Subject: Gear motor for our sweeper brush decks

Hello,

We supply brush decks to builders of floor-sweeping robots, who bolt them into their own machines. For the next deck we need a 24 V brushless gear motor that turns the main roller brush through a belt. We expect to take 5,000 a year, and aim to pay about 95 euros each.

It must give 1.2 N m at 600 rpm continuously, either way round, in air up to 40 °C, drawing no more than 100 W. It needs 2.6 N m for short peaks and must survive 3 N m when the brush jams. The belt pulls with 260 N at the middle of the key. We want 5,000 running hours in dust and hair.

The deck takes the usual 60 mm servo pattern: a 50 h7 pilot 2 mm high, and four M5 bolts on a 70 mm circle. Our pulley needs a 14 h7 shaft standing 32 mm out of the mounting face, with a 5 x 5 x 20 key that ends 3 mm from the shaft's tip. An M5 end screw draws it against a shoulder 28.5 mm from the tip.

Behind the mounting face there is room for 115 mm of length and 70 x 70 mm about the shaft. On one side you may go out to 50 mm from the shaft's axis, and the lead must leave there. Please stay under 1.4 kg.

Our three-phase driver sits 400 mm away. It reads 5 V Hall signals, limits the current to 10 A, and switches off within 2 s when those signals stop. A tug on the lead must not reach any joint inside. Our service people must be able to take off a worn gearhead without opening the motor.

You build small motors and gearheads. I understand that your largest press is 40 tonnes and your winder's needle is 1.5 mm across.

Regards,
Purchasing, brush decks

**Design reasoning**

**What the belt and the brush ask for**

Rated output is 1.2 N m x 62.8 rad/s = 75 W. A jam puts 3 N m into the output shaft, the planets' pins and the mounting bolts. The key's middle lies 32 - 3 - 10 = 19 mm in front of the mounting face, and the belt's 260 N there is what sizes the output bearings.

**Why there is a gear, and why it is coaxial**

A direct drive needs no gears. But a motor that gives 0.25 N m from a 25 mm stack in this frame would need about 25 x 1.2 / 0.25 = 120 mm of stack, and the whole unit has 115 mm.

A plain 12:60 spur pair at module 0.8 sets the shafts 28.8 mm apart. The far side of a 60 mm motor would then stand 58.8 mm from the output axis, where 50 is allowed.

One planetary stage keeps everything on the axis. A sun of 12 teeth, three planets of 18 and a fixed ring of 48 give 1 + 48/12 = 5:1, so the motor turns at 3,000 rpm. The ring gear is itself the outer barrel, 57 mm across, which saves a housing and serves the price.

**Getting the torque from 24 V**

The stator has twelve slots and the rotor eight poles. Each phase has four coils of 16 turns in series. With an estimated 0.15 mWb in a tooth, the torque constant is 64 x 0.00015 x 4 pole pairs x 1.73 x 0.955 = 0.063 N m/A. I allow 0.4 A for iron and seals and 96 % for the gears:

- Rated: (4.4 - 0.4) x 0.063 x 5 x 0.96 = 1.21 N m.
- Peak: (10 - 0.4) x 0.063 x 5 x 0.96 = 2.9 N m.

At 3,000 rpm the motor generates 0.063 x 314 = 19.8 V. The winding's 0.38 ohm adds 1.7 V at rated current, so 24 V is enough. The draw is 19.8 x 4.4 + 0.38 x 4.4² = 94 W.

The field in the stack alternates at 200 Hz. M400-50A sheet, 0.5 mm thick, should lose about 3.4 W. A 0.35 mm grade would lose less, but needs 71 dearer sheets instead of 50 and a closer die, so the price decides for 0.5 mm. The die needs about 13 t, well within the 40 t press. Slot mouths of 2 mm let the 1.5 mm needle in.

**Holding the belt's pull in a short nose**

Two 6903 bearings carry the output shaft, with their centres 17 mm apart. The load acts 22 mm in front of the front one, which takes 260 x 39/17 = 596 N; the rear one takes 336 N. With a rating of 4.6 kN the front one lasts (4600/596)³ million turns, or 12,800 h. Set side by side, 7 mm apart, the front one would take 1,077 N and last about 2,200 h, which misses the 5,000 h.

To gain that spacing, the flange's bearing hub reaches 6.5 mm into the ring gear. Both bearings sit in one through bore, each against its own snap ring. A spacer between the inner rings takes the press of the second bearing, so the balls never feel it. A picked shim and a circlip close the stack.

Carrier and shaft are one piece of 42CrMo4. The belt bends it with 260 x 15.5 = 4,030 N mm at the relief groove by the pulley's shoulder, 13.7 mm across: 16 MPa, where the notched steel bears over 100 in fatigue.

**Planets, pins and the sun's grip**

At 3 N m each pin carries 3,000 / (3 x 12.3) = 81 N, and each tooth contact 41 N. Even if one pin took it all, 244 N x 5.8 mm would bend its 3.7 mm groove at 285 MPa, and hardened 100Cr6 bears over 1,000. At rated load the pin's 33 N gives about 1 MPa in an oil-filled bronze bush at 0.41 m/s. That is light duty, so needle rollers would be money spent for nothing. Sun and planets are case-hardened 16MnCr5, hobbed; the pins are hardened 100Cr6.

The sun's seat is only 4 mm across, too small for a key. It is pressed on with 0.007 to 0.020 mm of interference. At the loosest, 138 MPa of pressure over 7.5 mm of contact, with a friction of 0.08, holds about 2 N m against the 0.6 N m of a jam. Bore and seat must both be ground for this.

**A closed motor that sheds its heat**

About 20 W must leave at rated load, and dust and hair rule out a fan. The housing is a 6063 extrusion, shrunk on the stack with 0.08 mm. Running 80 K warm it still grips by 0.03 mm. A key in the stack runs in a channel that the extrusion already has.

At 5,000 a year the two motor shields pay for pressure die casting in A380. The flange has a 9 mm plate and carries the bearings, so it is gravity die cast in A356, with pockets that keep its sections more even.

**Hall signals, wires and the lead**

Three Hall latches stand 60 degrees apart round an eight-pole ring magnet. Their board is soldered on the stator's own terminal pins, so neither the housing nor the shields affect their angle to the teeth. All soldering inside is done on the bench before the stator is housed.

The winding plug latches in through a window in the housing; the board plug goes in from the open rear end. Eight cores share one jacket, 10 mm across. A cable tie sinks 0.6 mm into that jacket and is trapped between ribs of the cover, so a tug should stop there. A gasket and a grommet close the outlet.

**Building and servicing in two halves**

The motor is finished and run alone. The rotor goes into the front shield, the sun is pressed on, and the housed stator is lowered over the rotor. The plugs, the rear shield and four M3 x 55 tie screws follow, then the cover.

The gearhead is built into the flange: carrier and bearings, planets, ring, grease and thrust plate. Four M3 x 40 screws, put in from the mounting face, join the halves. Undo them and the gearhead slides off a closed motor. The sun stays on its shaft and passes the thrust plate's 13 mm hole.

**Check against the brief**

- 1.2 N m at 600 rpm within 100 W: to be tested. Cold, I calculate 1.21 N m and 94 W; warm magnets and copper will use up most of the 6 W that are left. Spur teeth and Hall latches in line with the slots serve both ways round alike.
- 2.6 N m peak: to be tested. Cold, I calculate 2.9 N m at 10 A; the magnets lose about 0.1 % per kelvin, so a motor 80 K warm gives 2.9 x 0.92 = 2.67 N m. With 15 turns in each coil it would give only 2.5 N m. A peak at full speed takes nearly all of the 24 V.
- 3 N m jam: the pins and the sun's press fit hold it by calculation; a full jam is to be tested.
- Continuous duty at 40 °C: to be tested.
- 5,000 h: the output bearings reach 12,800 h; bushes, teeth and grease are to be tested.
- Dust and hair: to be tested.
- Deck and pulley interfaces: met, with a pilot 50 h7 x 2, four 5.5 mm holes on 70, and a shaft 14 h7 x 32 with an M5 thread, its key 3 mm and its shoulder 28.5 mm from the tip. The M5 bolts need an angled key, because the motor's corner ribs stand in line behind them.
- Room: met. 101 mm behind the mounting face, 62 mm square at the flange, 45 mm from the axis at the cable cover, where the lead leaves.
- Under 1.4 kg: not shown yet. I estimate about 1.2 kg; the pieces and the lead must be summed or weighed.
- Driver 400 mm away: the reach is met, with about 430 mm of jacket before the lead forks. Its 5 V suits the Hall latches, but the board has no pull-up resistors for their open collectors; the buyer must confirm that the driver has them, or they must be added to the board.
- Tug on the lead: to be tested.
- Gearhead off a closed motor: met, once the unit is off the deck, since the screws are reached from the mounting face.
- 95 euros: not costed. The ring as barrel, bronze bushes, 0.5 mm sheet and the extruded housing serve it.

Weak spots, of which I accept only the notches in the pilot:

- There is no shaft seal beyond the bearings' own rubber seals, so only the shim keeps hair wound on the shaft away from the front bearing's lip. That stays open: if hair gets past it in the test, a shaft seal must be added.
- The belt tilts the carrier. I estimate that the planets move 0.06 mm. With up to 0.08 of play in each spigot at IT8, they may stand 0.06 + 0.04 + 0.04 = 0.14 off the sun's axis. A backlash of 0.12 mm would allow only 0.09, and the teeth could bind. Each mesh therefore has 0.20 mm, which allows 0.09 x 0.20/0.12 = 0.15 and costs some rattle on reversing; the mesh is still to be tested under the full pull. Only 0.01 is left on an estimate, so the tilt must be worked out before release, or the spigots turned closer.
- The gearhead screws' counterbores notch the pilot's edge in four places.
- The winding has no temperature sensor and relies on the driver's 2 s cut-off, in which 10 A warm it by less than 10 K. But a brush that hair only slows keeps the Hall signals going, and the winding can overheat. Protection against that is missed. A thermal switch on the end turns must break the Hall latches' 5 V, so that the driver switches off; its trip temperature and its room have to be worked out, and the buyer must confirm that the brush cannot start by itself when the switch cools and closes again.

The model that follows doesn't have the thermal switch yet, and I will not release it until the switch is in.

design.py (build123d, millimetres) builds the pieces and their assembly, and ends with product, the parts list, where each made piece names the folder of its shop programs. Part 1 of 2:

FILE: design.py
"""Brush drive of a floor-sweeping robot: 24 V brushless motor, 60 mm frame, with a 5:1 planetary gearhead.

Pieces on the main axis are built along their own z, with +y toward the cable cover.
A station (S_...) is a distance along that axis from the motor's rear face.
"""
import math

from build123d import *


BASE = (Align.CENTER, Align.CENTER, Align.MIN)
HUNG = (Align.CENTER, Align.CENTER, Align.MAX)
LEAD = 0.4  # lead-in chamfer of seats and spigots
DRAFT = 1
CORE_DRAFT = 2.5
CAST_R = 0.6
SPIGOT_PLAY = 0.04  # spigots and recesses are turned to IT8
M3_CLEAR = 3.4
DRILL_POINT = 118

# ---- Motor frame
FRAME = 60
FLAT = 40
EDGE_R = 1.5
RIB_AT = 22.5
RIB_R = 3.5
GROOVE_R = 0.8
REAR_T = 4.5
HOUSING_L = 48.5
FRONT_T = 6
COLLAR_T = 1
SHIELD_SPIGOT_L = 2
REAR_BORE = 51
WINDOW_W, WINDOW_L, WINDOW_R = 18, 11, 3.5
S_WINDOW = 12.3
UNDERCUT_D, UNDERCUT_W = 52.4, 1.5
TIE_SCREW_L = 55
HEAD_RELIEF_R, HEAD_RELIEF_H = 4.2, 3

# ---- Gearhead, outside
BARREL_D, BARREL_L = 57, 24
NECK_D0, NECK_D1, NECK_L, NECK_FILLET = 58, 60.5, 8, 1.5
PLATE, PLATE_T, PLATE_CORNER_D = 62, 9, 83
PILOT_D, PILOT_H = 50, 2  # 60 mm servo flange: pilot 50 h7
BOLT_CIRCLE, BOLT_HOLE = 70, 5.5  # 60 mm servo flange: four M5 on 70
SCALLOP_R = 6.2
SHAFT_D, SHAFT_OUT = 14, 32  # 14 h7, under the cap
KEY_W, KEY_L, KEYWAY_DEPTH, KEY_FROM_END = 5, 20, 3, 3  # DIN 6885 A
KEYWAY_W = KEY_W - 0.02  # P9
END_THREAD, END_THREAD_L, END_DRILL, END_DRILL_L, END_CONE_D = 5, 12.5, 4.2, 17, 8.1  # centre hole DIN 332 D M5, for the hub's end screw
KEY_ANGLE = 165
AXIS_HEIGHT = PLATE / 2

S_HOUSING = REAR_T
S_FRONT = S_HOUSING + HOUSING_L
S_RING = S_FRONT + FRONT_T + COLLAR_T
S_NECK = S_RING + BARREL_L
S_FACE = S_NECK + NECK_L + PLATE_T
S_SHAFT_END = S_FACE + SHAFT_OUT

# ---- Planetary stage
MODULE, PRESSURE_ANGLE, BACKLASH, ROOT_R = 0.8, 20, 0.1, 0.25  # 0.20 in each mesh: the carrier may stand 0.15 off centre
SUN_Z, PLANET_Z, RING_Z, PLANETS = 12, 18, 48, 3
SHIFT = 0.4  # of sun and ring
CENTRES = 12.3
RATIO = 1 + RING_Z / SUN_Z
SUN_W, SUN_BORE, SUN_PROUD = 9, 4, 0.3
PLANET_W, PLANET_BORE, PLANET_PLAY = 8, 8, 0.2  # play at each face; the carrier floats about 0.2
RING_BORE = 37.8
RECESS_D, GEAR_SPIGOT_L = 42, 2
THRUST_D, THRUST_HOLE, THRUST_T = 41.6, 13, 1
REAR_RECESS_L = GEAR_SPIGOT_L + THRUST_T + 0.05
BUSH_BORE, PIN_PLAY = 5, 0.05  # pressing the bush in closes its bore by 0.017, which leaves 0.033 to run in
PIN_HOLE, PIN_PRESS, PIN_L, PIN_SHANK_L = 4, 0.025, 13, 4.7
WASHER_D, WASHER_T = 10, 0.5
GEAR_SCREW_R, GEAR_SCREW_ANGLE, GEAR_SCREW_L, GEAR_THREAD_L, GEAR_HEAD_HOLE = 24.5, 45, 40, 5.5, 6
DOWEL_D, DOWEL_L, DOWEL_ANGLE, DOWEL_TIGHT, DOWEL_FREE, DOWEL_DRILL, DOWEL_DRILL_L = 3, 8, 0, 2.97, 3.2, 2.8, 5
S_GEAR_SCREW = S_RING - GEAR_THREAD_L + GEAR_SCREW_L
S_THRUST = S_RING + GEAR_SPIGOT_L
S_PLANET = S_THRUST + THRUST_T + PLANET_PLAY
S_WASHER = S_PLANET + PLANET_W + PLANET_PLAY
S_CARRIER = S_WASHER + WASHER_T
S_SUN = S_PLANET + PLANET_W + SUN_PROUD - SUN_W

# ---- Output bearings and carrier
# The bearings' centres are 17 apart: the belt's 260 N put 600 N and 340 N on them, and move the planets 0.06 at most.
OUT_BEARING = (17, 30, 7)  # 6903-2RS, a push fit in the flange (J7)
SEAT_OVER = 0.006  # k5
SPACER_D, SPACER_BORE, SPACER_L = 20.5, 17.1, 10
SNAP_GROOVE_D, SNAP_GROOVE_W, SNAP_T = 31.4, 1.3, 1.2  # DIN 472 for a 30 bore
CLIP_GROOVE_D, CLIP_T = 16.2, 1  # DIN 471 for a 17 shaft
SHIM_D, SHIM_T = 24, 0.5  # picked in steps of 0.1 to close the stack; it covers the lip of the bearing's seal
FLANGE_HUB_D = 40
DISC_D, DISC_T, SHOULDER_D, SHOULDER_L = 34.5, 5, 20.5, 0.6
GROOVE_W, RELIEF_DEPTH = 1.1, 0.15
POCKET_AT, POCKET_W, POCKET_ARC, POCKET_DEPTH, POCKETS = 24.5, 4, 16, 13, 8
S_OUT_BEARING = S_CARRIER + DISC_T + SHOULDER_L
S_SPACER = S_OUT_BEARING + OUT_BEARING[2]
S_OUT_BEARING_2 = S_SPACER + SPACER_L
S_SNAPS = (S_SPACER, S_OUT_BEARING_2 - SNAP_T)
SNAP_GROOVES = [s - S_NECK - (SNAP_GROOVE_W - SNAP_T) / 2 for s in S_SNAPS]
FLANGE_HUB_L = S_NECK - S_OUT_BEARING
FRONT_RECESS_L = FLANGE_HUB_L + 0.5
S_SHIM = S_OUT_BEARING_2 + OUT_BEARING[2]
S_CLIP = S_SHIM + SHIM_T
S_JOURNAL_END = S_CLIP + 2.5  # the shoulder that the brush's pulley is drawn against
S_KEY = S_SHAFT_END - KEY_FROM_END - KEY_L / 2

# ---- Shields, inside
ROTOR_BEARING = (8, 22, 7)  # 608-2RS
ROTOR_CLIP_GROOVE_D, FRONT_BEARING_AT = 23, 0.5  # DIN 472 for a 22 bore
HUB_D = 28
LIP_BORE = 18
FRONT_ROOM_D, FRONT_WEB_AT, RIM_ROOM_D, LEDGE_AT, LOBE_R = 43, 4, 48.6, 0.3, 2.8
REAR_ROOM_D, REAR_FLOOR, REAR_HUB_H, REAR_RIB_T, REAR_RIBS = 46, 2, 9.5, 2.5, 4  # a rib to each flat: the Hall wires have their pocket whichever way the shield goes on
DIMPLE_D, DIMPLE_DEPTH = 16, 0.5
WAVE_D, WAVE_BORE, WAVE_T, WAVE_H, WAVES = 21.5, 17.5, 0.25, 1, 3
S_FRONT_BEARING = S_FRONT + FRONT_BEARING_AT
S_REAR_BEARING = REAR_FLOOR + WAVE_H

# ---- Stator
SLOTS, FIRST_TOOTH = 12, 15
STATOR_D, STATOR_BORE, BOND_GAP = 52, 28, 0.05
SHRINK_FIT = 0.08  # the housing goes on at 150 C; 0.03 is left when the motor runs 80 K warm
SHEET_T, SHEETS = 0.5, 50
STACK_L = SHEET_T * SHEETS  # +-0.5; the insulator's rims have 2.3 to spare in the front shield, its posts 1.5
TOOTH_W, SHOE_AT, YOKE_AT, MOUTH_W = 3.8, 15.2, 22.3, 2
STATOR_KEY_W, STATOR_KEY_L, STATOR_KEY_ANGLE = 3, 20, 285  # DIN 6885 A, in one of the notches
NOTCH_AT, NOTCH_W, NOTCHES = 24.3, 3.05, 4
CHANNEL_W, CHANNEL_AT, CHANNEL_R = 3.2, 27.6, 0.4  # the key's way in the extrusion
INSULATOR_T, INSULATOR_D, LUG_L, LUG_PLAY = 1, 50.6, 2, 0.05
GATE_FLAT_AT = INSULATOR_D / 2 - 0.5  # the gate's vestige, 0.5 at most, stays clear of the housing's bore
RIM_T, RIM_W, RIM_H, INNER_RIM_H = 0.95, 9.6, 4.5, 3.2
POST_FROM, POST_TO, POST_W, POST_H, POST_FLOOR = 22, 24.7, 3, 3, 0.8
LINER_T, LINER_R, LINER_PLAY, LINER_LIP = 0.25, 0.25, 0.02, 3
TERMINAL_AT, TERMINAL_D, TERMINAL_HOLE, TERMINAL_L = 23.4, 1, 1.2, 6.5
PHASE_TEETH, STAR_TOOTH, SUPPORT_TEETH = (165, 15, 45), 285, (135, 225)  # where the terminals stand, seen from the rear
TURNS, WIRE_D, ENAMEL_D = 16, 0.71, 0.77  # three layers on a tooth have room for 8, 6 and 3 turns
COIL_GAP = 1.8  # between neighbours in a slot: the lane of the 1.5 winding needle
COIL_FROM, COIL_TO, COIL_IN = SHOE_AT + 0.4, YOKE_AT - 0.4, LINER_T + 0.05
WOUND_L = STACK_L + 2 * INSULATOR_T
S_STACK = 21.5
S_STACK_END = S_STACK + STACK_L

# ---- Rotor
POLES, AIR_GAP = 8, 0.5
MAGNET_ARC, CROWN_R = 37, 8  # the gap widens toward each magnet's edges, which keeps cogging under 5 % of the rated torque
CORE_D, CORE_BORE, CORE_RIM_D, CORE_RIM_T = 22, 11, 24, 1
CORE_PRESS, KNURL_FROM, KNURL_TO = 0.01, 2, 10  # a ground land centres the core, and a knurl by the collar drives it
SUN_PRESS, SUN_SEAT_BAND = 0.015, 0.005  # ISO 286 H6/r5: bore and seat are ground, and the seat's band lies above its drawn size
SENSOR_SEAT_D, SENSOR_FLAT_AT, COLLAR_D = 10, 4.5, 12
SENSOR_RING_D, SENSOR_RING_T = 22, 3.5
S_SENSOR_RING = 11

# ---- Hall board: it lies on the stator's rear insulator, so its angles are those seen from the rear
BOARD_R, BOARD_BORE_R, BOARD_T = 25.1, 12, 1.6
HALL_ANGLE, HALL_AT, HALL_STEP, HALL_BODY, HALL_PITCH, HALL_HOLE = 270, 14, 60, (1.5, 4, 3), 1.27, 0.75  # TO-92 flat, in line with the slots
HOLDER_R0, HOLDER_R1, HOLDER_T, HOLDER_H, HOLDER_ARC, TOWER_ARC = 12.3, 16, 1.2, 4.2, 148, 28
PEG_D, PEG_L, PEG_HOLE, POCKET_PLAY = 1.3, 1, 1.5, 0.3
SOCKET_AT, SOCKET_ANGLE, SOCKET, WIRE_PITCH = 17, 145, (9.5, 4.25, 4.05), 1.25  # JST GH, five ways
BOARD_PLUG, BOARD_PLUG_UP = (7.5, 2.6, 5.7), 1.6
POWER_MOUTH_AT, POWER_SOCKET, POWER_PITCH = 24.2, (12.65, 9.9, 4.4), 3  # Micro-Fit, three poles; its mouth lies under the window
POWER_PINS_BACK, POWER_PEG_BACK, POWER_PIN_HOLE, POWER_PEG_HOLE = 8.92, 4.6, 1.02, 3
POWER_NOSE, POWER_PLUG_W, POWER_PLUG_L, POWER_LATCH_W, POWER_LATCH_H = (9.4, 6.3, 3), 9.85, 7.7, 3.4, 7.2
S_BOARD = S_STACK - RIM_H
S_BOARD_TOP = S_BOARD - BOARD_T

# ---- Cable cover
COVER_W, COVER_L, COVER_H, COVER_TOP_W, COVER_SIDE_H, COVER_NOSE = 35, 32.5, 15, 19.5, 6.5, 2
COVER_EDGE_R = 1
S_COVER = 17.25
COVER_SCREW_X, COVER_SCREW_Y, COVER_SEAT_H, COVER_SEAT_D, COVER_HOLE = 28, 20, 7, 5.6, 2.9
COVER_SCREW_L, COVER_THREAD_L, COVER_DRILL_L = 12, 5.7, 6.5
COVER_WALL, TUNNEL_W, TUNNEL_H = 2, 18, 13.2
WING_POCKET = (3.4, 12.5)
GASKET_W, GASKET_L, GASKET_T, GASKET_ROOM, BUSHING_L = 22, 31, 1, 0.8, 4.5
CABLE_D, CABLE_H = 10, 7
GROMMET_W, GROMMET_L, GROMMET_EAR_W, GROMMET_EAR_H = 12.4, 4, 16.4, 10
GROMMET_OVER, GROMMET_BORE, GROMMET_PLAY = 0.4, 9.6, 0.2  # its wall is squeezed by a quarter
STOP_RIB_T, STOP_RIB_GAP, STOP_RIB_PITCH = 1.2, 9.4, 6.4  # they pinch the jacket and catch the cable tie
STRAP_W, STRAP_T, STRAP_BORE, STRAP_HEAD = 2.5, 1, 8.8, (3.6, 4.5, 4.5)  # cable tie, sunk 0.6 into the jacket
STRAP_IN, SLEEVE_IN = 8, 12.5  # depths of the tie and of the jacket's end behind the cover's front

# ---- Shipping cap
CAP_D, CAP_L, CAP_EDGE_R, CAP_DRAFT = 16.8, 31.5, 2.8, 0.5
RIDGE_W, RIDGE_AT, RIDGE_L, RIDGE_R = 7.6, 10.7, 29, 1.2
CAP_WALL, CAP_DEPTH, GRIP_R, GRIP_BITE, GRIPS = 1, 30.3, 0.6, 0.3, 3

# ---- Harness
PHASE_D, SIGNAL_D, MARKER_D, BOOT_D, BOOT_L = 1.8, 1, 5.6, 3, 7
LINK_AT = POST_TO + ENAMEL_D / 2
JACKET_PATH = [(3.5, 44, 68.5), (10.5, 53.5, 69.5), (20, 62.5, 71), (30, 74, 70), (37, 88.5, 65), (40.5, 103.5, 57), (40.5, 119, 47),
               (34.5, 130.5, 36), (23, 137, 25.5), (11, 138, 18), (-6, 131.5, 10.5), (-17, 122.5, 7), (-31.5, 106.5, 5), (-46.5, 83.5, 5),
               (-58.5, 61, 5), (-63.5, 38, 5), (-61.5, 12.5, 5), (-53, -9.5, 5), (-39.5, -27.5, 5), (-20, -37.5, 5), (0, -39.5, 5), (20, -36.5, 5)]
FORK = (39, -33, 5)
HALL_PLUG, HALL_PLUG_AT, HALL_PLUG_ANGLE, HALL_PLUG_PITCH = (11, 11.8, 5.5), (66.5, -16.5), 44, 2
PHASE_PLUG, PHASE_PLUG_AT, PHASE_PLUG_ANGLE, PHASE_PLUG_PITCH = (14, 11.9, 5.2), (84.5, -43.5), -23, 3.5  # MR30


# ======== Sketch helpers

def polar(radius, angle):
    return radius * math.cos(math.radians(angle)), radius * math.sin(math.radians(angle))


def half_section(points):
    """A closed (radius, z) outline, to be revolved about z."""
    with BuildSketch(Plane.XZ) as section:
        with BuildLine():
            Polyline(*points, close=True)
        make_face()
    return section.sketch


def shaft_contour(steps):
    """(radius, z) along a shaft of (diameter, end, chamfer) steps that run up from z = 0; each step's free edge is chamfered."""
    points, start = [], 0
    for d, end, edge in steps:
        points += [(d / 2, start), (d / 2, end - edge), (d / 2 - edge, end)]
        start = end
    return points


def reliefs(steps, *ground):
    """(diameter, start) of the groove that lets the wheel run out at the shoulder of each ground step."""
    return [(round(steps[k][0] - 2 * RELIEF_DEPTH, 1), steps[k - 1][1]) for k in ground]


def groove_section(d, start):
    return half_section([(d / 2, start), (d / 2 + 1, start), (d / 2 + 1, start + GROOVE_W), (d / 2, start + GROOVE_W)])


def sector(inner, outer, arc, middle=0, z=0):
    with BuildSketch(Plane.XY.offset(z)) as section:
        with BuildLine():
            a = CenterArc((0, 0), outer, middle - arc / 2, arc)
            b = CenterArc((0, 0), inner, middle - arc / 2, arc)
            Line(a @ 0, b @ 0)
            Line(a @ 1, b @ 1)
        make_face()
    return section.sketch


def frame_outline(z=0):
    """The motor's section: a square whose corners are relieved round a rib for each tie screw."""
    with BuildSketch(Plane.XY.offset(z)) as outline:
        Rectangle(FRAME, FLAT)
        Rectangle(FLAT, FRAME)
        fillet([v for v in outline.vertices() if max(abs(v.X), abs(v.Y)) > FRAME / 2 - 0.1], EDGE_R)
        Rectangle(2 * RIB_AT, 2 * RIB_AT)
        with GridLocations(2 * RIB_AT, 2 * RIB_AT, 2, 2):
            Circle(RIB_R)
        fillet([v for v in outline.vertices() if abs(min(abs(v.X), abs(v.Y)) - FLAT / 2) < 0.01 and max(abs(v.X), abs(v.Y)) < RIB_AT + RIB_R], GROOVE_R)
    return outline.sketch


def flank(teeth, shift, backlash, radii):
    """(radius, angle from the tooth's middle) of an involute flank."""
    alpha = math.radians(PRESSURE_ANGLE)
    base = MODULE * teeth / 2 * math.cos(alpha)
    half = (math.pi / 2 + 2 * shift * math.tan(alpha) - backlash / MODULE) / teeth + math.tan(alpha) - alpha
    rolls = [math.acos(min(base / r, 1)) for r in radii]
    return [(r, math.degrees(half - math.tan(a) + a)) for r, a in zip(radii, rolls)]


def tip_d(teeth, shift):
    return MODULE * (teeth + 2 + 2 * shift)


def gear_outline(teeth, shift):
    """Involute spur teeth with full round roots; a tooth stands on +x."""
    pitch = 360 / teeth
    tip, root = tip_d(teeth, shift) / 2, MODULE * (teeth / 2 - 1.25 + shift)
    start = MODULE * teeth / 2 * math.cos(math.radians(PRESSURE_ANGLE))
    side = flank(teeth, shift, BACKLASH, [start + (tip - start) * (k / 5) ** 1.5 for k in range(6)])
    foot, top = side[0][1], side[-1][1]
    with BuildSketch() as outline:
        with BuildLine():
            for middle in (k * pitch for k in range(teeth)):
                for hand in (-1, 1):
                    Spline(*[polar(r, middle + hand * a) for r, a in side])
                CenterArc((0, 0), tip, middle - top, 2 * top)
                ThreePointArc(polar(start, middle + foot), polar(root, middle + pitch / 2), polar(start, middle + pitch - foot))
        make_face()
    return outline.sketch


def ring_gap():
    """(radius, angle) of three points on one flank of a gap in the ring, and the root's radius."""
    root = MODULE * (RING_Z / 2 + 1.25 + SHIFT)
    inner, outer = RING_BORE / 2, root - ROOT_R / 2
    return flank(RING_Z, SHIFT, -BACKLASH, [inner, (inner + outer) / 2, outer]), root


def ring_outline():
    """The toothed opening of the ring; a gap lies on +x."""
    side, root = ring_gap()
    pitch = 360 / RING_Z
    with BuildSketch() as outline:
        with BuildLine():
            for middle in (k * pitch for k in range(RING_Z)):
                for hand in (-1, 1):
                    ThreePointArc(*[polar(r, middle + hand * a) for r, a in side])
                ThreePointArc(polar(side[-1][0], middle - side[-1][1]), polar(root, middle), polar(side[-1][0], middle + side[-1][1]))
                CenterArc((0, 0), RING_BORE / 2, middle + side[0][1], pitch - 2 * side[0][1])
        make_face()
    return outline.sketch


def tooth_point(out, across, angle):
    """A point given along and across the stator tooth that stands at angle."""
    (x, y), (u, v) = polar(out, angle), polar(across, angle + 90)
    return x + u, y + v


def slot_side(inset):
    """One side of a slot, along and across its tooth, from the mouth to the middle of the slot's back."""
    half = math.pi / SLOTS
    shoe, back, side = SHOE_AT + inset, YOKE_AT - inset, TOOTH_W / 2 + inset
    return [(shoe, shoe * math.tan(half) - MOUTH_W / 2 / math.cos(half)), (shoe, side), (back, side), (back, back * math.tan(half))]


def across_slot(side):
    """A side of the slot that lies on +x, followed by its mirror image."""
    points = [tooth_point(u, v, -180 / SLOTS) for u, v in side]
    return points + [(x, -y) for x, y in reversed(points) if abs(y) > 1e-6]


def slot_outline():
    """The slot on +x with its mouth, which runs into the bore."""
    mouth = STATOR_BORE / 2 - 1
    return [(mouth, -MOUTH_W / 2), *across_slot(slot_side(0)), (mouth, MOUTH_W / 2)]


def liner_corners(inset):
    """One face of the liner in the slot on +x, from lip to lip."""
    (shoe, _), *rest = slot_side(inset)
    return across_slot([(shoe, LINER_LIP), *rest])


def radial_bars(start, end, width, count=SLOTS, angle=FIRST_TOOTH, z=0):
    """Rectangles that lie along the stator's teeth, from the radius start to end."""
    with BuildSketch(Plane.XY.offset(z)) as bars:
        with PolarLocations((start + end) / 2, count, angle):
            Rectangle(end - start, width)
    return bars.sketch


def key_channel():
    with BuildSketch() as channel:
        with PolarLocations(CHANNEL_AT - CHANNEL_W, 1, STATOR_KEY_ANGLE):
            RectangleRounded(2 * CHANNEL_W, CHANNEL_W, CHANNEL_R)
    return channel.sketch


def arch(width, foot, plane):
    """The outlet's outline: a half-round top at the cable's height, and drafted sides down to the height foot."""
    flare = width / 2 + (CABLE_H - foot) * math.tan(math.radians(DRAFT))
    with BuildSketch(plane) as outline:
        with Locations((0, CABLE_H)):
            Circle(width / 2)
        Polygon((-flare, foot), (flare, foot), (width / 2, CABLE_H), (-width / 2, CABLE_H), align=None)
        with Locations((0, foot)):
            Rectangle(width, width, align=(Align.CENTER, Align.MAX), mode=Mode.SUBTRACT)
    return outline.sketch


def drill_tip(d):
    return d / 2 / math.tan(math.radians(DRILL_POINT / 2))


def blind_hole(d, depth, opened_d, opened_l):
    """A drilled hole down from z = 0 with its point; its tapped or reamed length is drawn at the full diameter."""
    mouth = [(opened_d / 2, 0), (opened_d / 2, -opened_l), (d / 2, -opened_l)]
    with BuildPart() as hole:
        revolve(half_section([(0, 0), *mouth, (d / 2, -depth), (0, -depth - drill_tip(d))]), Axis.Z)
    return hole.part


def dowel_hole():
    return blind_hole(DOWEL_DRILL, DOWEL_DRILL_L, DOWEL_TIGHT, DOWEL_DRILL_L - 0.5)


def round_edges(part, d, z):
    return [e for e in part.edges().filter_by(GeomType.CIRCLE) if abs(e.radius - d / 2) < 0.002 and abs(e.arc_center.Z - z) < 0.002 and math.hypot(e.arc_center.X, e.arc_center.Y) < 0.002]


def flat_edges(part, z):
    return [e for e in part.edges() if all(abs((e @ t).Z - z) < 0.002 for t in (0, 0.5, 1))]


TIE_SCREWS = [(x * RIB_AT, y * RIB_AT) for x, y in ((1, 1), (-1, 1), (-1, -1), (1, -1))]
GEAR_SCREWS = [polar(GEAR_SCREW_R, GEAR_SCREW_ANGLE + 90 * k) for k in range(4)]
BOLTS = [polar(BOLT_CIRCLE / 2, 45 + 90 * k) for k in range(4)]
DOWEL = polar(GEAR_SCREW_R, DOWEL_ANGLE)
PINS = [polar(CENTRES, 360 / PLANETS * k) for k in range(PLANETS)]
HALL_ANGLES = [HALL_ANGLE + HALL_STEP * k for k in (-1, 0, 1)]
HALL_LEADS = [tooth_point(HALL_AT, HALL_PITCH * k, a) for a in HALL_ANGLES for k in (-1, 0, 1)]
PEGS = [polar((HOLDER_R0 + HOLDER_R1) / 2, HALL_ANGLE + HALL_STEP * k / 2) for k in (-1, 1)]
COVER_SCREWS = [(x * COVER_SCREW_X / 2, y * COVER_SCREW_Y / 2) for x, y in ((1, 1), (-1, 1), (-1, -1), (1, -1))]
TERMINALS = [polar(TERMINAL_AT, a) for a in (*PHASE_TEETH, STAR_TOOTH, *SUPPORT_TEETH)]
POWER_PINS = [(POWER_PITCH * k, POWER_MOUTH_AT - POWER_PINS_BACK) for k in (-1, 0, 1)]
TEETH = [FIRST_TOOTH + 360 / SLOTS * k for k in range(SLOTS)]


# ======== Gearhead

def flange_body(corner_stock=0):
    """Neck and plate as the die forms them; it parts at the mounting face."""
    face, corner = NECK_L + PLATE_T, PLATE_CORNER_D / 2
    with BuildPart() as body:
        revolve(half_section([(0, 0), (NECK_D0 / 2, 0), (NECK_D1 / 2, NECK_L), (corner + corner_stock / 2, NECK_L), (corner + corner_stock, face), (0, face)]), Axis.Z)
        fillet(round_edges(body, NECK_D1, NECK_L), NECK_FILLET)
        with BuildSketch(Plane.XY.offset(face)):
            Rectangle(PLATE, PLATE)
        extrude(amount=-face, taper=DRAFT, mode=Mode.INTERSECT)
        # room for the heads of the mounting bolts
        with Locations(*BOLTS):
            Cone(SCALLOP_R + NECK_L * math.tan(math.radians(CORE_DRAFT)), SCALLOP_R, NECK_L, align=BASE, mode=Mode.SUBTRACT)
        # cored pockets between bearing hub and neck
        with BuildSketch():
            with PolarLocations(0, POCKETS, 180 / POCKETS):
                SlotArc(Edge.make_circle(POCKET_AT, start_angle=-POCKET_ARC / 2, end_angle=POCKET_ARC / 2), POCKET_W)
        extrude(amount=POCKET_DEPTH, dir=(0, 0, 1), taper=CORE_DRAFT, mode=Mode.SUBTRACT)
        fillet(flat_edges(body, POCKET_DEPTH), 2 * CAST_R)
    return body.part


def make_output_flange():
    """Gravity die casting; z = 0 is the face that meets the ring gear."""
    face, bore, spigot = NECK_L + PLATE_T, OUT_BEARING[1], RECESS_D - SPIGOT_PLAY
    with BuildPart() as flange:
        add(flange_body())
        with Locations((0, 0, face)):
            Cylinder(PILOT_D / 2, PILOT_H, align=BASE)
        # a spigot that centres the ring, a hub, and one bore for both bearings with a snap ring's groove for each
        Cylinder(spigot / 2, GEAR_SPIGOT_L, align=HUNG)
        Cylinder(FLANGE_HUB_D / 2, FLANGE_HUB_L, align=HUNG)
        Hole(bore / 2)
        with Locations(*[(0, 0, z) for z in SNAP_GROOVES]):
            Cylinder(SNAP_GROOVE_D / 2, SNAP_GROOVE_W, align=BASE, mode=Mode.SUBTRACT)
        mouths = ((bore, -FLANGE_HUB_L), (FLANGE_HUB_D, -FLANGE_HUB_L), (spigot, -GEAR_SPIGOT_L), (bore, face + PILOT_H), (PILOT_D, face + PILOT_H))
        chamfer([e for d, z in mouths for e in round_edges(flange, d, z)], LEAD)
        with Locations(*[(x, y, NECK_L) for x, y in BOLTS]):
            Cylinder(BOLT_HOLE / 2, PLATE_T, align=BASE, mode=Mode.SUBTRACT)
        # the gearhead screws go in from the mounting face, so the gearhead comes off a closed motor
        with Locations(*[(x, y, S_GEAR_SCREW - S_NECK) for x, y in GEAR_SCREWS]):
            Cylinder(GEAR_HEAD_HOLE / 2, face, align=BASE, mode=Mode.SUBTRACT)
            Cylinder(M3_CLEAR / 2, face, align=HUNG, mode=Mode.SUBTRACT)
        with Locations(DOWEL):
            add(dowel_hole(), rotation=(180, 0, 0), mode=Mode.SUBTRACT)
    return flange.part


def make_ring_gear():
    with BuildPart() as ring:
        Cylinder(BARREL_D / 2, BARREL_L, align=BASE)
        # recesses for the spigots, teeth and screw holes
        Cylinder(RECESS_D / 2, REAR_RECESS_L, align=BASE, mode=Mode.SUBTRACT)
        with Locations((0, 0, BARREL_L)):
            Cylinder(RECESS_D / 2, FRONT_RECESS_L, align=HUNG, mode=Mode.SUBTRACT)
        chamfer(ring.edges().group_by(Axis.Z)[0] + ring.edges().group_by(Axis.Z)[-1], LEAD)
        extrude(ring_outline(), BARREL_L, dir=(0, 0, 1), mode=Mode.SUBTRACT)
        with Locations(*GEAR_SCREWS):
            Hole(M3_CLEAR / 2)
        with Locations(DOWEL):
            Hole(DOWEL_FREE / 2)
    return ring.part


CARRIER_STEPS = [(DISC_D, DISC_T, LEAD), (SHOULDER_D, S_OUT_BEARING - S_CARRIER, 0.1),
                 (OUT_BEARING[0] + SEAT_OVER, S_JOURNAL_END - S_CARRIER, LEAD), (SHAFT_D, S_SHAFT_END - S_CARRIER, 0.8)]
END_CONE_DEPTH = END_CONE_D / 2 / math.tan(math.radians(30))
CARRIER_GROOVES = [*reliefs(CARRIER_STEPS, 2, 3), (CLIP_GROOVE_D, S_CLIP - S_CARRIER)]


def make_carrier_shaft():
    """Planet carrier and output shaft in one piece; z = 0 is the face toward the planets, the keyway lies on +x."""
    with BuildPart() as shaft:
        revolve(half_section([(0, 0), *shaft_contour(CARRIER_STEPS), (0, S_SHAFT_END - S_CARRIER)]), Axis.Z)
        chamfer(round_edges(shaft, DISC_D, 0), LEAD)
        # grinding reliefs and circlip groove
        for d, start in CARRIER_GROOVES:
            revolve(groove_section(d, start), Axis.Z, mode=Mode.SUBTRACT)
        with BuildSketch(Plane.YZ.offset(SHAFT_D / 2 - KEYWAY_DEPTH)):
            with Locations((0, S_KEY - S_CARRIER)):
                SlotOverall(KEY_L, KEYWAY_W, rotation=90)
        extrude(amount=KEYWAY_DEPTH, mode=Mode.SUBTRACT)
        with Locations(*PINS):
            Cylinder(PIN_HOLE / 2, DISC_T, align=BASE, mode=Mode.SUBTRACT)
        with Locations((0, 0, S_SHAFT_END - S_CARRIER)):  # tapped centre hole
            add(blind_hole(END_DRILL, END_DRILL_L, END_THREAD, END_THREAD_L), mode=Mode.SUBTRACT)
            Cone(0, END_CONE_D / 2, END_CONE_DEPTH, align=HUNG, mode=Mode.SUBTRACT)
    return shaft.part


def make_bearing_spacer():
    """Between the output bearings' inner rings: the press on the second one ends on it, and never loads the balls."""
    with BuildPart() as spacer:
        Cylinder(SPACER_D / 2, SPACER_L, align=BASE)
        Hole(SPACER_BORE / 2)
        chamfer(spacer.edges().filter_by(GeomType.CIRCLE), 0.3)
    return spacer.part


PIN_STEPS = [(BUSH_BORE - PIN_PLAY, PIN_L - PIN_SHANK_L, 0.1), (PIN_HOLE + PIN_PRESS, PIN_L, LEAD)]


def make_planet_pin():
    """Journal from z = 0, then a shank that is pressed into the carrier up to the shoulder."""
    with BuildPart() as pin:
        revolve(half_section([(0, 0), *shaft_contour(PIN_STEPS), (0, PIN_L)]), Axis.Z)
        chamfer(round_edges(pin, PIN_STEPS[0][0], 0), 0.3)
        revolve(groove_section(*reliefs(PIN_STEPS, 1)[0]), Axis.Z, mode=Mode.SUBTRACT)
    return pin.part


def spur_gear(teeth, shift, width, bore):
    with BuildPart() as gear:
        extrude(gear_outline(teeth, shift), width, dir=(0, 0, 1))
        # the tooth ends are chamfered, to slide into mesh
        tip = tip_d(teeth, shift) / 2
        for z, way in ((0, 1), (width, -1)):
            revolve(half_section([(tip - LEAD, z), (tip + LEAD, z), (tip + LEAD, z + way * 2 * LEAD)]), Axis.Z, mode=Mode.SUBTRACT)
        Hole(bore / 2)
        chamfer(round_edges(gear, bore, 0) + round_edges(gear, bore, width), 0.3)
    return gear.part


def make_sun_gear():
    return spur_gear(SUN_Z, SHIFT, SUN_W, SUN_BORE)


def make_planet_gear():
    return spur_gear(PLANET_Z, 0, PLANET_W, PLANET_BORE)


def annulus(outside, bore, height):
    with BuildPart() as ring:
        Cylinder(outside / 2, height, align=BASE)
        Hole(bore / 2)
    return ring.part


def make_thrust_plate():
    return annulus(THRUST_D, THRUST_HOLE, THRUST_T)


# ======== Motor

def front_shield_body(spigot_stock=0):
    joint, depth = FRONT_T + COLLAR_T, SHIELD_SPIGOT_L + FRONT_WEB_AT
    lean = depth * math.tan(math.radians(CORE_DRAFT))
    with BuildPart() as body:
        extrude(frame_outline(), FRONT_T, taper=DRAFT)
        Cylinder(BARREL_D / 2, joint, align=BASE)
        # spigots
        Cylinder((RECESS_D - SPIGOT_PLAY) / 2 + spigot_stock, joint + GEAR_SPIGOT_L, align=BASE)
        Cylinder((STATOR_D - SPIGOT_PLAY) / 2 + spigot_stock, SHIELD_SPIGOT_L, align=HUNG)
        # cored rooms for the winding's rims and round the bearing hub; the spigot is notched at each gearhead screw
        with BuildSketch(Plane.XY.offset(-SHIELD_SPIGOT_L)):
            Circle(RIM_ROOM_D / 2)
            with Locations(*GEAR_SCREWS):
                Circle(LOBE_R)
        extrude(amount=SHIELD_SPIGOT_L + LEDGE_AT, taper=CORE_DRAFT, mode=Mode.SUBTRACT)
        with Locations((0, 0, -SHIELD_SPIGOT_L)):
            Cone(FRONT_ROOM_D / 2, FRONT_ROOM_D / 2 - lean, depth, align=BASE, mode=Mode.SUBTRACT)
            Cone(HUB_D / 2, HUB_D / 2 + lean, depth, align=BASE)
        fillet(flat_edges(body, FRONT_WEB_AT), CAST_R)
    return body.part


def make_front_shield():
    """Die casting; z = 0 is the face that meets the housing."""
    joint, seat = FRONT_T + COLLAR_T, ROTOR_BEARING[1]
    with BuildPart() as shield:
        add(front_shield_body())
        # bearing seat with its circlip's groove, lead-ins and holes
        rim, end = (STATOR_D - SPIGOT_PLAY) / 2, -SHIELD_SPIGOT_L
        with Locations((0, 0, end)):
            Cylinder(seat / 2, FRONT_BEARING_AT + ROTOR_BEARING[2] - end, align=BASE, mode=Mode.SUBTRACT)
        with Locations((0, 0, FRONT_BEARING_AT)):
            Cylinder(ROTOR_CLIP_GROOVE_D / 2, GROOVE_W, align=HUNG, mode=Mode.SUBTRACT)
        Hole(LIP_BORE / 2)
        chamfer(round_edges(shield, seat, end) + round_edges(shield, RECESS_D - SPIGOT_PLAY, joint + GEAR_SPIGOT_L), LEAD)
        revolve(half_section([(rim - LEAD, end), (rim + LEAD, end), (rim + LEAD, end + 2 * LEAD)]), Axis.Z, mode=Mode.SUBTRACT)
        with Locations(*GEAR_SCREWS, *TIE_SCREWS):  # M3
            Hole(3 / 2)
        with Locations((*DOWEL, joint)):
            add(dowel_hole(), mode=Mode.SUBTRACT)
    return shield.part


def make_motor_housing():
    """A length of extrusion; z = 0 is its rear end."""
    with BuildPart() as housing:
        extrude(frame_outline(), HOUSING_L)
        # the stator stops on the undercut step between the two bores, and its key runs in the channel
        Hole(REAR_BORE / 2)
        with Locations((0, 0, S_STACK - S_HOUSING)):
            Cylinder(STATOR_D / 2, HOUSING_L, align=BASE, mode=Mode.SUBTRACT)
            Cylinder(UNDERCUT_D / 2, UNDERCUT_W, align=BASE, mode=Mode.SUBTRACT)
        chamfer(round_edges(housing, REAR_BORE, 0) + round_edges(housing, STATOR_D, HOUSING_L), LEAD)
        extrude(key_channel(), HOUSING_L, mode=Mode.SUBTRACT)
        with Locations(*TIE_SCREWS):
            Hole(M3_CLEAR / 2)
        # window for the plugs and M2.5 threads for the cover
        top = Plane(origin=(0, FRAME / 2, -S_HOUSING), x_dir=(-1, 0, 0), z_dir=(0, 1, 0))
        with BuildSketch(top):
            with Locations((0, S_WINDOW)):
                RectangleRounded(WINDOW_W, WINDOW_L, WINDOW_R)
        extrude(amount=-FRAME / 4, mode=Mode.SUBTRACT)
        with Locations(top), Locations(*[(x, S_COVER + y) for x, y in COVER_SCREWS]):
            add(blind_hole(2.05, COVER_DRILL_L, 2.5, COVER_THREAD_L), mode=Mode.SUBTRACT)
    return housing.part


def rear_shield_body(spigot_stock=0):
    top, slope = REAR_T + SHIELD_SPIGOT_L, math.tan(math.radians(CORE_DRAFT))
    with BuildPart() as body:
        extrude(frame_outline(REAR_T), -REAR_T, taper=DRAFT)
        # the heads of the tie screws lie in line with the ribs
        with Locations(*TIE_SCREWS):
            Cone(HEAD_RELIEF_R + HEAD_RELIEF_H * slope, HEAD_RELIEF_R, HEAD_RELIEF_H, align=BASE, mode=Mode.SUBTRACT)
        # spigot, bearing hub, and ribs between them
        Cylinder((REAR_BORE - SPIGOT_PLAY) / 2 + spigot_stock, top, align=BASE)
        with Locations((0, 0, REAR_FLOOR)):
            Cone(REAR_ROOM_D / 2 - (top - REAR_FLOOR) * slope, REAR_ROOM_D / 2, top - REAR_FLOOR, align=BASE, mode=Mode.SUBTRACT)
            Cone(HUB_D / 2 + (REAR_HUB_H - REAR_FLOOR) * slope, HUB_D / 2, REAR_HUB_H - REAR_FLOOR, align=BASE)
            Cone(DIMPLE_D / 2 - DIMPLE_DEPTH, DIMPLE_D / 2, DIMPLE_DEPTH, align=HUNG, mode=Mode.SUBTRACT)
        fillet([e for e in flat_edges(body, REAR_FLOOR) if (e @ 0).length > HUB_D / 2], CAST_R)
        with BuildSketch(Plane.XY.offset(REAR_FLOOR)):
            with PolarLocations((HUB_D + REAR_ROOM_D) / 4, REAR_RIBS, 90):
                Rectangle((REAR_ROOM_D - HUB_D) / 2 + 2, REAR_RIB_T)
        extrude(amount=top - REAR_FLOOR, taper=CORE_DRAFT)
    return body.part


def make_rear_shield():
    """Die casting; z = 0 is the motor's rear face."""
    seat = ROTOR_BEARING[1]
    with BuildPart() as shield:
        add(rear_shield_body())
        with Locations(*TIE_SCREWS):
            Hole(M3_CLEAR / 2)
        # bearing seat and lead-ins
        with Locations((0, 0, REAR_FLOOR)):
            Cylinder(seat / 2, REAR_HUB_H, align=BASE, mode=Mode.SUBTRACT)
        chamfer(round_edges(shield, seat, REAR_HUB_H) + round_edges(shield, REAR_BORE - SPIGOT_PLAY, REAR_T + SHIELD_SPIGOT_L), LEAD)
    return shield.part


def make_stator_lamination():
    # electrical steel M400-50A (EN 10106) under an insulating phosphate film
    with BuildPart() as sheet:
        with BuildSketch():
            Circle((STATOR_D + SHRINK_FIT) / 2)
            Circle(STATOR_BORE / 2, mode=Mode.SUBTRACT)
            with PolarLocations(0, SLOTS):
                Polygon(*slot_outline(), align=None, mode=Mode.SUBTRACT)
            # the notches line up the stack, and take the insulators' lugs and the key
            add(radial_bars(NOTCH_AT, STATOR_D / 2 + 1, NOTCH_W, NOTCHES), mode=Mode.SUBTRACT)
        extrude(amount=SHEET_T)
    return sheet.part


def make_slot_insulator():
    """End plate on z = 0: lugs below it, and on each tooth two rims for the end turns and a post for a terminal."""
    with BuildPart() as insulator:
        with BuildSketch():
            Circle(INSULATOR_D / 2)
            # a flat on the edge sinks the gate
            with Locations((GATE_FLAT_AT, 0)):
                Rectangle(INSULATOR_D, INSULATOR_D, align=(Align.MIN, Align.CENTER), mode=Mode.SUBTRACT)
            Circle(SHOE_AT - RIM_T, mode=Mode.SUBTRACT)
            with PolarLocations(0, SLOTS):
                Polygon(*slot_outline(), align=None, mode=Mode.SUBTRACT)
        extrude(amount=INSULATOR_T)
        with BuildSketch():
            add(radial_bars(NOTCH_AT + LUG_PLAY, STATOR_D / 2, NOTCH_W - 2 * LUG_PLAY, NOTCHES))
            Circle(INSULATOR_D / 2, mode=Mode.INTERSECT)
        extrude(amount=-LUG_L)
        extrude(radial_bars(SHOE_AT - RIM_T, SHOE_AT, 2 * LINER_LIP, z=INSULATOR_T), INNER_RIM_H - INSULATOR_T, taper=DRAFT)
        # the outer rim is open over the post, where the wire leaves its coil
        extrude(radial_bars(YOKE_AT, YOKE_AT + RIM_T, RIM_W, z=INSULATOR_T) - radial_bars(POST_FROM, POST_TO, POST_W - 0.4, z=INSULATOR_T), RIM_H - INSULATOR_T, taper=DRAFT)
        extrude(radial_bars(POST_FROM, POST_TO, POST_W, z=INSULATOR_T), POST_H - INSULATOR_T)
        with Locations((0, 0, POST_FLOOR)), PolarLocations(TERMINAL_AT, SLOTS, FIRST_TOOTH):
            Cylinder(TERMINAL_HOLE / 2, POST_H, align=BASE, mode=Mode.SUBTRACT)
    return insulator.part


def make_slot_liner():
    """Folded insulating film for the slot on +x; it runs through both end plates."""
    with BuildPart() as liner:
        with BuildSketch():
            with BuildLine():
                outside, inside = liner_corners(LINER_PLAY), liner_corners(LINER_PLAY + LINER_T)
                FilletPolyline(*outside, radius=LINER_R + LINER_T)
                FilletPolyline(*inside, radius=LINER_R)
                Line(outside[0], inside[0])
                Line(outside[-1], inside[-1])
            make_face()
        extrude(amount=WOUND_L, dir=(0, 0, 1))
    return liner.part


def coil_build(out):
    """How thick the winding lies at this distance from the axis."""
    half = math.pi / SLOTS
    return out * math.tan(half) - COIL_GAP / 2 / math.cos(half) - TOOTH_W / 2 - COIL_IN


def make_coil():
    """On the tooth that points along +x."""
    # the turns are drawn as one body
    width = TOOTH_W + 2 * COIL_IN
    with BuildPart() as coil:
        for out in (COIL_FROM, COIL_TO):
            with BuildSketch(Plane.YZ.offset(out)):
                RectangleRounded(width + 2 * coil_build(out), WOUND_L + 2 * coil_build(out), coil_build(out) + 0.5)
        loft(ruled=True)
        with BuildSketch(Plane.YZ):
            Rectangle(width, WOUND_L)
        extrude(amount=YOKE_AT, mode=Mode.SUBTRACT)
    return coil.part


S_COLLAR = S_STACK_END + CORE_RIM_T
JOURNAL_D = ROTOR_BEARING[0] + SEAT_OVER
# both ends, each from the collar outward
ROTOR_FRONT_STEPS = [(COLLAR_D, S_FRONT_BEARING - S_COLLAR, 0.3), (JOURNAL_D, S_SUN - S_COLLAR, LEAD), (SUN_BORE + SUN_PRESS, S_SUN + SUN_W - S_COLLAR, LEAD)]
ROTOR_REAR_STEPS = [(CORE_BORE + CORE_PRESS, S_COLLAR - S_SENSOR_RING - SENSOR_RING_T, 0.3),
                    (SENSOR_SEAT_D, S_COLLAR - S_REAR_BEARING - ROTOR_BEARING[2], 0.3), (JOURNAL_D, S_COLLAR - S_REAR_BEARING, LEAD)]
ROTOR_FRONT_GROOVES = reliefs(ROTOR_FRONT_STEPS, 1, 2)
ROTOR_REAR_GROOVES = [(d, -start - GROOVE_W) for d, start in reliefs([(COLLAR_D, 0, 0), *ROTOR_REAR_STEPS], 1, 3)]


def make_rotor_shaft():
    """z = 0 is the collar's face that stops the core."""
    # the knurl on the core's seat is drawn smooth
    front, rear = shaft_contour(ROTOR_FRONT_STEPS), [(r, -z) for r, z in reversed(shaft_contour(ROTOR_REAR_STEPS))]
    with BuildPart() as shaft:
        revolve(half_section([(0, rear[0][1]), *rear, *front, (0, front[-1][1])]), Axis.Z)
        for d, start in ROTOR_FRONT_GROOVES + ROTOR_REAR_GROOVES:
            revolve(groove_section(d, start), Axis.Z, mode=Mode.SUBTRACT)
        # the flat clocks the sensor magnet, and the fixture in which the rotor's magnets are bonded
        with Locations((SENSOR_FLAT_AT, 0, -ROTOR_REAR_STEPS[0][1])):
            Box(SENSOR_SEAT_D, SENSOR_SEAT_D, STACK_L, align=(Align.MIN, Align.CENTER, Align.MAX), mode=Mode.SUBTRACT)
    return shaft.part


def make_rotor_core():
    """Back iron of the magnets, with a rim that stops them."""
    length = STACK_L + CORE_RIM_T
    with BuildPart() as core:
        revolve(half_section([(CORE_BORE / 2, 0), (CORE_D / 2, 0), (CORE_D / 2, STACK_L), (CORE_RIM_D / 2, STACK_L), (CORE_RIM_D / 2, length), (CORE_BORE / 2, length)]), Axis.Z)
        chamfer(round_edges(core, CORE_BORE, 0) + round_edges(core, CORE_BORE, length) + round_edges(core, CORE_D, 0), LEAD)
    return core.part


def make_rotor_magnet():
    with BuildPart() as magnet:
        with BuildSketch():
            add(sector(CORE_D / 2 + BOND_GAP, STATOR_BORE / 2, MAGNET_ARC))
            with Locations((STATOR_BORE / 2 - AIR_GAP - CROWN_R, 0)):
                Circle(CROWN_R, mode=Mode.INTERSECT)
        extrude(amount=STACK_L, dir=(0, 0, 1))
    return magnet.part


def make_sensor_magnet():
    with BuildPart() as ring:
        Cylinder(SENSOR_RING_D / 2, SENSOR_RING_T, align=BASE)
        with BuildSketch():
            Circle((SENSOR_SEAT_D + BOND_GAP) / 2)
            with Locations((SENSOR_FLAT_AT + BOND_GAP / 2, 0)):
                Rectangle(SENSOR_SEAT_D, SENSOR_SEAT_D, align=(Align.MIN, Align.CENTER), mode=Mode.SUBTRACT)
        extrude(amount=SENSOR_RING_T, mode=Mode.SUBTRACT)
    return ring.part


def make_hall_board():
    """Soldered on the stator's terminals, which set the sensors' angle to the teeth; it also leads the phases to their socket."""
    with BuildPart() as board:
        Cylinder(BOARD_R, BOARD_T, align=BASE)
        Hole(BOARD_BORE_R)
        for places, d in ((TERMINALS, TERMINAL_HOLE), (PEGS, PEG_HOLE), (HALL_LEADS, HALL_HOLE),
                          (POWER_PINS, POWER_PIN_HOLE), ([(0, POWER_MOUTH_AT - POWER_PEG_BACK)], POWER_PEG_HOLE)):
            with Locations(*places):
                Hole(d / 2)
    return board.part


def make_sensor_holder():
    """Three pockets on an arc, with two pegs for the board."""
    thick, wide, _ = HALL_BODY
    with BuildPart() as holder:
        extrude(sector(HOLDER_R0, HOLDER_R1, HOLDER_ARC, HALL_ANGLE), HOLDER_T, dir=(0, 0, 1))
        for angle in HALL_ANGLES:
            extrude(sector(HOLDER_R0, HOLDER_R1, TOWER_ARC, angle, HOLDER_T), HOLDER_H - HOLDER_T, dir=(0, 0, 1), taper=DRAFT)
        with Locations(*[Rot(0, 0, a) * Pos(HALL_AT, 0) for a in HALL_ANGLES]):
            Box(1, 2 * HALL_PITCH + 1, HOLDER_T, align=BASE, mode=Mode.SUBTRACT)
            with Locations((0, 0, HOLDER_T)):
                Box(thick + POCKET_PLAY, wide + POCKET_PLAY, HOLDER_H, align=BASE, mode=Mode.SUBTRACT)
        with Locations(*PEGS):
            Cylinder(PEG_D / 2, PEG_L, align=HUNG)
    return holder.part


# ======== Cable outlet and shipping cap

def cover_section(lowered=0):
    x, top = COVER_W / 2, COVER_TOP_W / 2
    with BuildSketch(Plane.XZ) as section:
        Polygon((-x, 0), (x, 0), (x, COVER_SIDE_H - lowered), (top, COVER_H - lowered), (-top, COVER_H - lowered), (-x, COVER_SIDE_H - lowered), align=None)
    return section.sketch


def cover_body():
    x, y, top = COVER_W / 2, COVER_L / 2, COVER_TOP_W / 2
    with BuildPart() as cover:
        with BuildSketch():
            Polygon((-x, -y), (x, -y), (x, y - COVER_NOSE), (top, y), (-top, y), (-x, y - COVER_NOSE), align=None)
        extrude(amount=COVER_H, taper=DRAFT)
        extrude(cover_section(), y, both=True, mode=Mode.INTERSECT)
        fillet(cover.edges().filter_by(Axis.Y).group_by(Axis.Z)[-1], COVER_EDGE_R)
        # seats for the screw heads, open to the sides
        with BuildSketch(Plane.XY.offset(COVER_H)):
            with Locations(*[(u + math.copysign(COVER_SEAT_D / 2, u), v) for u, v in COVER_SCREWS]):
                SlotCenterToCenter(COVER_SEAT_D, COVER_SEAT_D)
        extrude(amount=COVER_SEAT_H - COVER_H, taper=DRAFT, mode=Mode.SUBTRACT)
    return cover.part

def make_cable_cover():
    """z = 0 lies on the housing; the cable leaves toward +y."""
    y = COVER_L / 2
    inside = y - COVER_WALL
    with BuildPart() as cover:
        add(cover_body())
        with Locations(*COVER_SCREWS):
            Cone(COVER_HOLE / 2 + COVER_SEAT_H * math.tan(math.radians(DRAFT)), COVER_HOLE / 2, COVER_SEAT_H, align=BASE, mode=Mode.SUBTRACT)
        # room for the wires, ribs that back the grommet and trap the cable tie, and cored wings
        with BuildSketch():
            Rectangle(TUNNEL_W, 2 * inside)
            with Locations((0, y - STRAP_IN)), GridLocations(0, STOP_RIB_PITCH, 1, 2):
                Rectangle(TUNNEL_W, STOP_RIB_T, mode=Mode.SUBTRACT)
                Rectangle(STOP_RIB_GAP, STOP_RIB_T)
        extrude(amount=TUNNEL_H, taper=DRAFT, mode=Mode.SUBTRACT)
        with BuildSketch():
            with GridLocations(COVER_W - 2 * COVER_WALL - WING_POCKET[0], 0, 2, 1):
                RectangleRounded(*WING_POCKET, 1)
        wings = extrude(amount=COVER_H, taper=DRAFT, mode=Mode.PRIVATE)
        add(wings & extrude(cover_section(1.5 * COVER_WALL), y, both=True, mode=Mode.PRIVATE), mode=Mode.SUBTRACT)
        # the lands beside the gasket limit its squeeze
        Box(GASKET_W + 0.4, COVER_L, GASKET_ROOM, align=BASE, mode=Mode.SUBTRACT)
        # outlet, open downward
        extrude(arch(GROMMET_W, 0, Plane.XZ.offset(-y)), COVER_WALL + 0.5, dir=(0, -1, 0), mode=Mode.SUBTRACT)
    return cover.part


def make_cover_gasket():
    """Its collar lines the housing's window, so that no wire touches metal."""
    window = (0, S_WINDOW - S_COVER)
    with BuildPart() as gasket:
        with BuildSketch():
            RectangleRounded(GASKET_W, GASKET_L, 1)
        extrude(amount=GASKET_T)
        with BuildSketch(), Locations(window):
            RectangleRounded(WINDOW_W, WINDOW_L, WINDOW_R)
        extrude(amount=-BUSHING_L)
        with BuildSketch(), Locations(window):
            RectangleRounded(WINDOW_W - 2 * GASKET_T, WINDOW_L - 2 * GASKET_T, WINDOW_R - GASKET_T)
        extrude(amount=BUSHING_L, both=True, mode=Mode.SUBTRACT)
    return gasket.part


def make_grommet():
    """Fills the cover's outlet and pinches the jacket; its ears lie behind the wall. z = 0 is its inner face."""
    with BuildPart() as grommet:
        extrude(arch(GROMMET_W + GROMMET_OVER, GASKET_ROOM, Plane.XY), GROMMET_L - GROMMET_PLAY, dir=(0, 0, 1))
        with BuildSketch():
            with Locations((0, GASKET_ROOM)):
                Rectangle(GROMMET_EAR_W, GROMMET_EAR_H - GASKET_ROOM, align=(Align.CENTER, Align.MIN))
        extrude(amount=GROMMET_L - COVER_WALL - GROMMET_PLAY)
        with Locations((0, CABLE_H)):
            Hole(GROMMET_BORE / 2)
    return grommet.part


def cap_room():
    """The bore clears the shaft; three ribs close in on it toward the end, and grip there."""
    mouth, closing = CAP_D / 2 - CAP_WALL, CAP_DEPTH * math.tan(math.radians(CAP_DRAFT))
    with BuildPart() as room:
        Cone(mouth, mouth - closing, CAP_DEPTH, align=BASE)
        fillet(room.edges().sort_by(Axis.Z)[-1], CAP_WALL)
        with PolarLocations(SHAFT_D / 2 + GRIP_R + closing - GRIP_BITE, GRIPS, 180 / GRIPS):
            Cone(GRIP_R, GRIP_R + closing, CAP_DEPTH, align=BASE, mode=Mode.SUBTRACT)
        with BuildSketch():
            Rectangle(RIDGE_AT - CAP_WALL, RIDGE_W - 2 * CAP_WALL, align=(Align.MIN, Align.CENTER))
        extrude(amount=RIDGE_L - CAP_WALL, taper=CAP_DRAFT)
    return room.part


def make_shaft_cap():
    """z = 0 is its mouth; the ridge over the key lies on +x."""
    with BuildPart() as cap:
        Cone(CAP_D / 2, CAP_D / 2 - CAP_L * math.tan(math.radians(CAP_DRAFT)), CAP_L, align=BASE)
        fillet(cap.edges().sort_by(Axis.Z)[-1], CAP_EDGE_R)
        with BuildSketch() as ridge:
            Rectangle(RIDGE_AT, RIDGE_W, align=(Align.MIN, Align.CENTER))
            fillet(ridge.vertices().group_by(Axis.X)[-1], RIDGE_R)
        extrude(amount=RIDGE_L, taper=CAP_DRAFT)
        add(cap_room(), mode=Mode.SUBTRACT)
    return cap.part


# ======== Bought parts

def make_cap_screw(d, length, head_d, key):
    with BuildPart() as screw:
        Cylinder(head_d / 2, d, align=BASE)
        chamfer(screw.edges().sort_by(Axis.Z)[-1], d / 12)
        Cylinder(d / 2, length, align=HUNG)
        chamfer(screw.edges().sort_by(Axis.Z)[0], 0.12 * d)
        with BuildSketch(Plane.XY.offset(d)):
            RegularPolygon(key / 2, 6, major_radius=False)
        extrude(amount=-0.55 * d, mode=Mode.SUBTRACT)
    return screw.part


def make_pin(d, length):
    with BuildPart() as pin:
        Cylinder(d / 2, length, align=BASE)
        chamfer(pin.edges().filter_by(GeomType.CIRCLE), d / 10)
    return pin.part


def make_planet_bush():
    with BuildPart() as bush:
        Cylinder((PLANET_BORE + PIN_PRESS) / 2, PLANET_W, align=BASE)
        Hole(BUSH_BORE / 2)
        chamfer(bush.edges().filter_by(GeomType.CIRCLE), 0.3)
    return bush.part


def ball_row(size, play=0):
    """The room that the balls sweep."""
    bore, outside, width = size
    with BuildPart() as row:
        with Locations((0, 0, width / 2)):
            Torus((bore + outside) / 4, 0.14 * (outside - bore) + play)
    return row.part


def make_inner_ring(size):
    bore, outside, width = size
    with BuildPart() as ring:
        Cylinder((bore + 0.32 * (outside - bore)) / 2, width, align=BASE)
        Hole(bore / 2)
        chamfer(round_edges(ring, bore, 0) + round_edges(ring, bore, width), 0.3)
        add(ball_row(size, 0.03), mode=Mode.SUBTRACT)
    return ring.part


def make_outer_ring(size):
    """With the ball row and two rubber seals, which lie 0.3 below the faces."""
    # balls, cage and seals are drawn as part of this ring
    bore, outside, width = size
    race, lip = (outside - 0.3 * (outside - bore)) / 2, (bore + 0.34 * (outside - bore)) / 2
    with BuildPart() as ring:
        Cylinder(outside / 2, width, align=BASE)
        chamfer(ring.edges().filter_by(GeomType.CIRCLE), 0.3)
        Hole(race)
        add(ball_row(size))
        with Locations((0, 0, 0.3), (0, 0, width - 0.9)):
            add(annulus(2 * race, 2 * lip, 0.6))
    return ring.part


def make_circlip(groove_d, beam, lug, thickness, way):
    """As it sits in its groove; way is 1 on a shaft and -1 in a bore."""
    seat, gap = groove_d / 2, 2
    eye = seat + way * lug / 2
    with BuildPart() as clip:
        with BuildSketch():
            edge = seat + way * beam * 0.75
            with Locations((-way * beam / 4, 0)):
                free = Circle(edge, mode=Mode.PRIVATE)
            bed = Circle(seat, mode=Mode.PRIVATE)
            add(free - bed if way > 0 else bed - free)
            add(sector(*sorted((seat, seat + way * lug)), math.degrees((gap + 2 * lug) / eye)))
            Rectangle(groove_d, gap, align=(Align.MIN, Align.CENTER), mode=Mode.SUBTRACT)
            with Locations(*[polar(eye, hand * math.degrees((gap + lug) / 2 / eye)) for hand in (-1, 1)]):
                Circle(lug / 4.4, mode=Mode.SUBTRACT)
        extrude(amount=thickness)
    return clip.part


def make_wave_washer():
    """Drawn 0.2 higher than its gap, as it presses."""
    swing = (WAVE_H + 0.2 - WAVE_T) / 2
    with BuildPart() as washer:
        rims = [Edge.make_spline([Vector(*polar(d / 2, a), swing * (1 + math.cos(math.radians(WAVES * a))) - 0.1) for a in range(0, 360, 10)], periodic=True) for d in (WAVE_BORE, WAVE_D)]
        add(Solid.extrude(Face.make_surface_from_curves(*rims), (0, 0, WAVE_T)))
    return washer.part


def make_key(width, length):
    with BuildPart() as key:
        with BuildSketch(Plane.YZ):
            SlotOverall(length, width, rotation=90)
        extrude(amount=width)
        chamfer(key.edges().group_by(Axis.X)[0] + key.edges().group_by(Axis.X)[-1], 0.25)
    return key.part


def make_cable_tie():
    """Drawn into the cable's filled jacket with a tensioning tool; under a pull or a push it bears on the ribs of the cover."""
    with BuildPart() as tie:
        Cylinder(STRAP_BORE / 2 + STRAP_T, STRAP_W)
        Hole(STRAP_BORE / 2)
        with Locations((CABLE_D / 2, 0)):
            Box(*STRAP_HEAD, align=(Align.MIN, Align.CENTER, Align.CENTER))
    return tie.part


def make_hall_sensor():
    with BuildPart() as sensor:
        Box(*HALL_BODY, align=BASE)
        with GridLocations(0, HALL_PITCH, 1, 3):
            Box(0.4, 0.4, HOLDER_T + BOARD_T + 0.6, align=HUNG)
    return sensor.part


def make_board_socket():
    """Its mouth faces the motor's open rear end."""
    with BuildPart() as socket:
        Box(*SOCKET, align=BASE)
        with Locations((0, 0, BOARD_PLUG_UP)):
            Box(BOARD_PLUG[0] - 0.04, *BOARD_PLUG[1:], align=BASE, mode=Mode.SUBTRACT)
    return socket.part


def make_board_plug():
    with BuildPart() as plug:
        Box(*BOARD_PLUG, align=BASE)
        with Locations((0, -BOARD_PLUG[1] / 2, BOARD_PLUG[2])):  # latch
            Box(3, 1.4, 3, align=(Align.CENTER, Align.MAX, Align.MAX))
    return plug.part


def power_nose(width):
    """The section that plug and socket share; two cut corners key it."""
    with BuildSketch(Plane.XZ) as nose:
        with Locations((0, POWER_SOCKET[2] / 2)):
            Rectangle(width, POWER_NOSE[2])
        chamfer(nose.vertices().group_by(Axis.Y)[0], 0.8)
    return nose.sketch
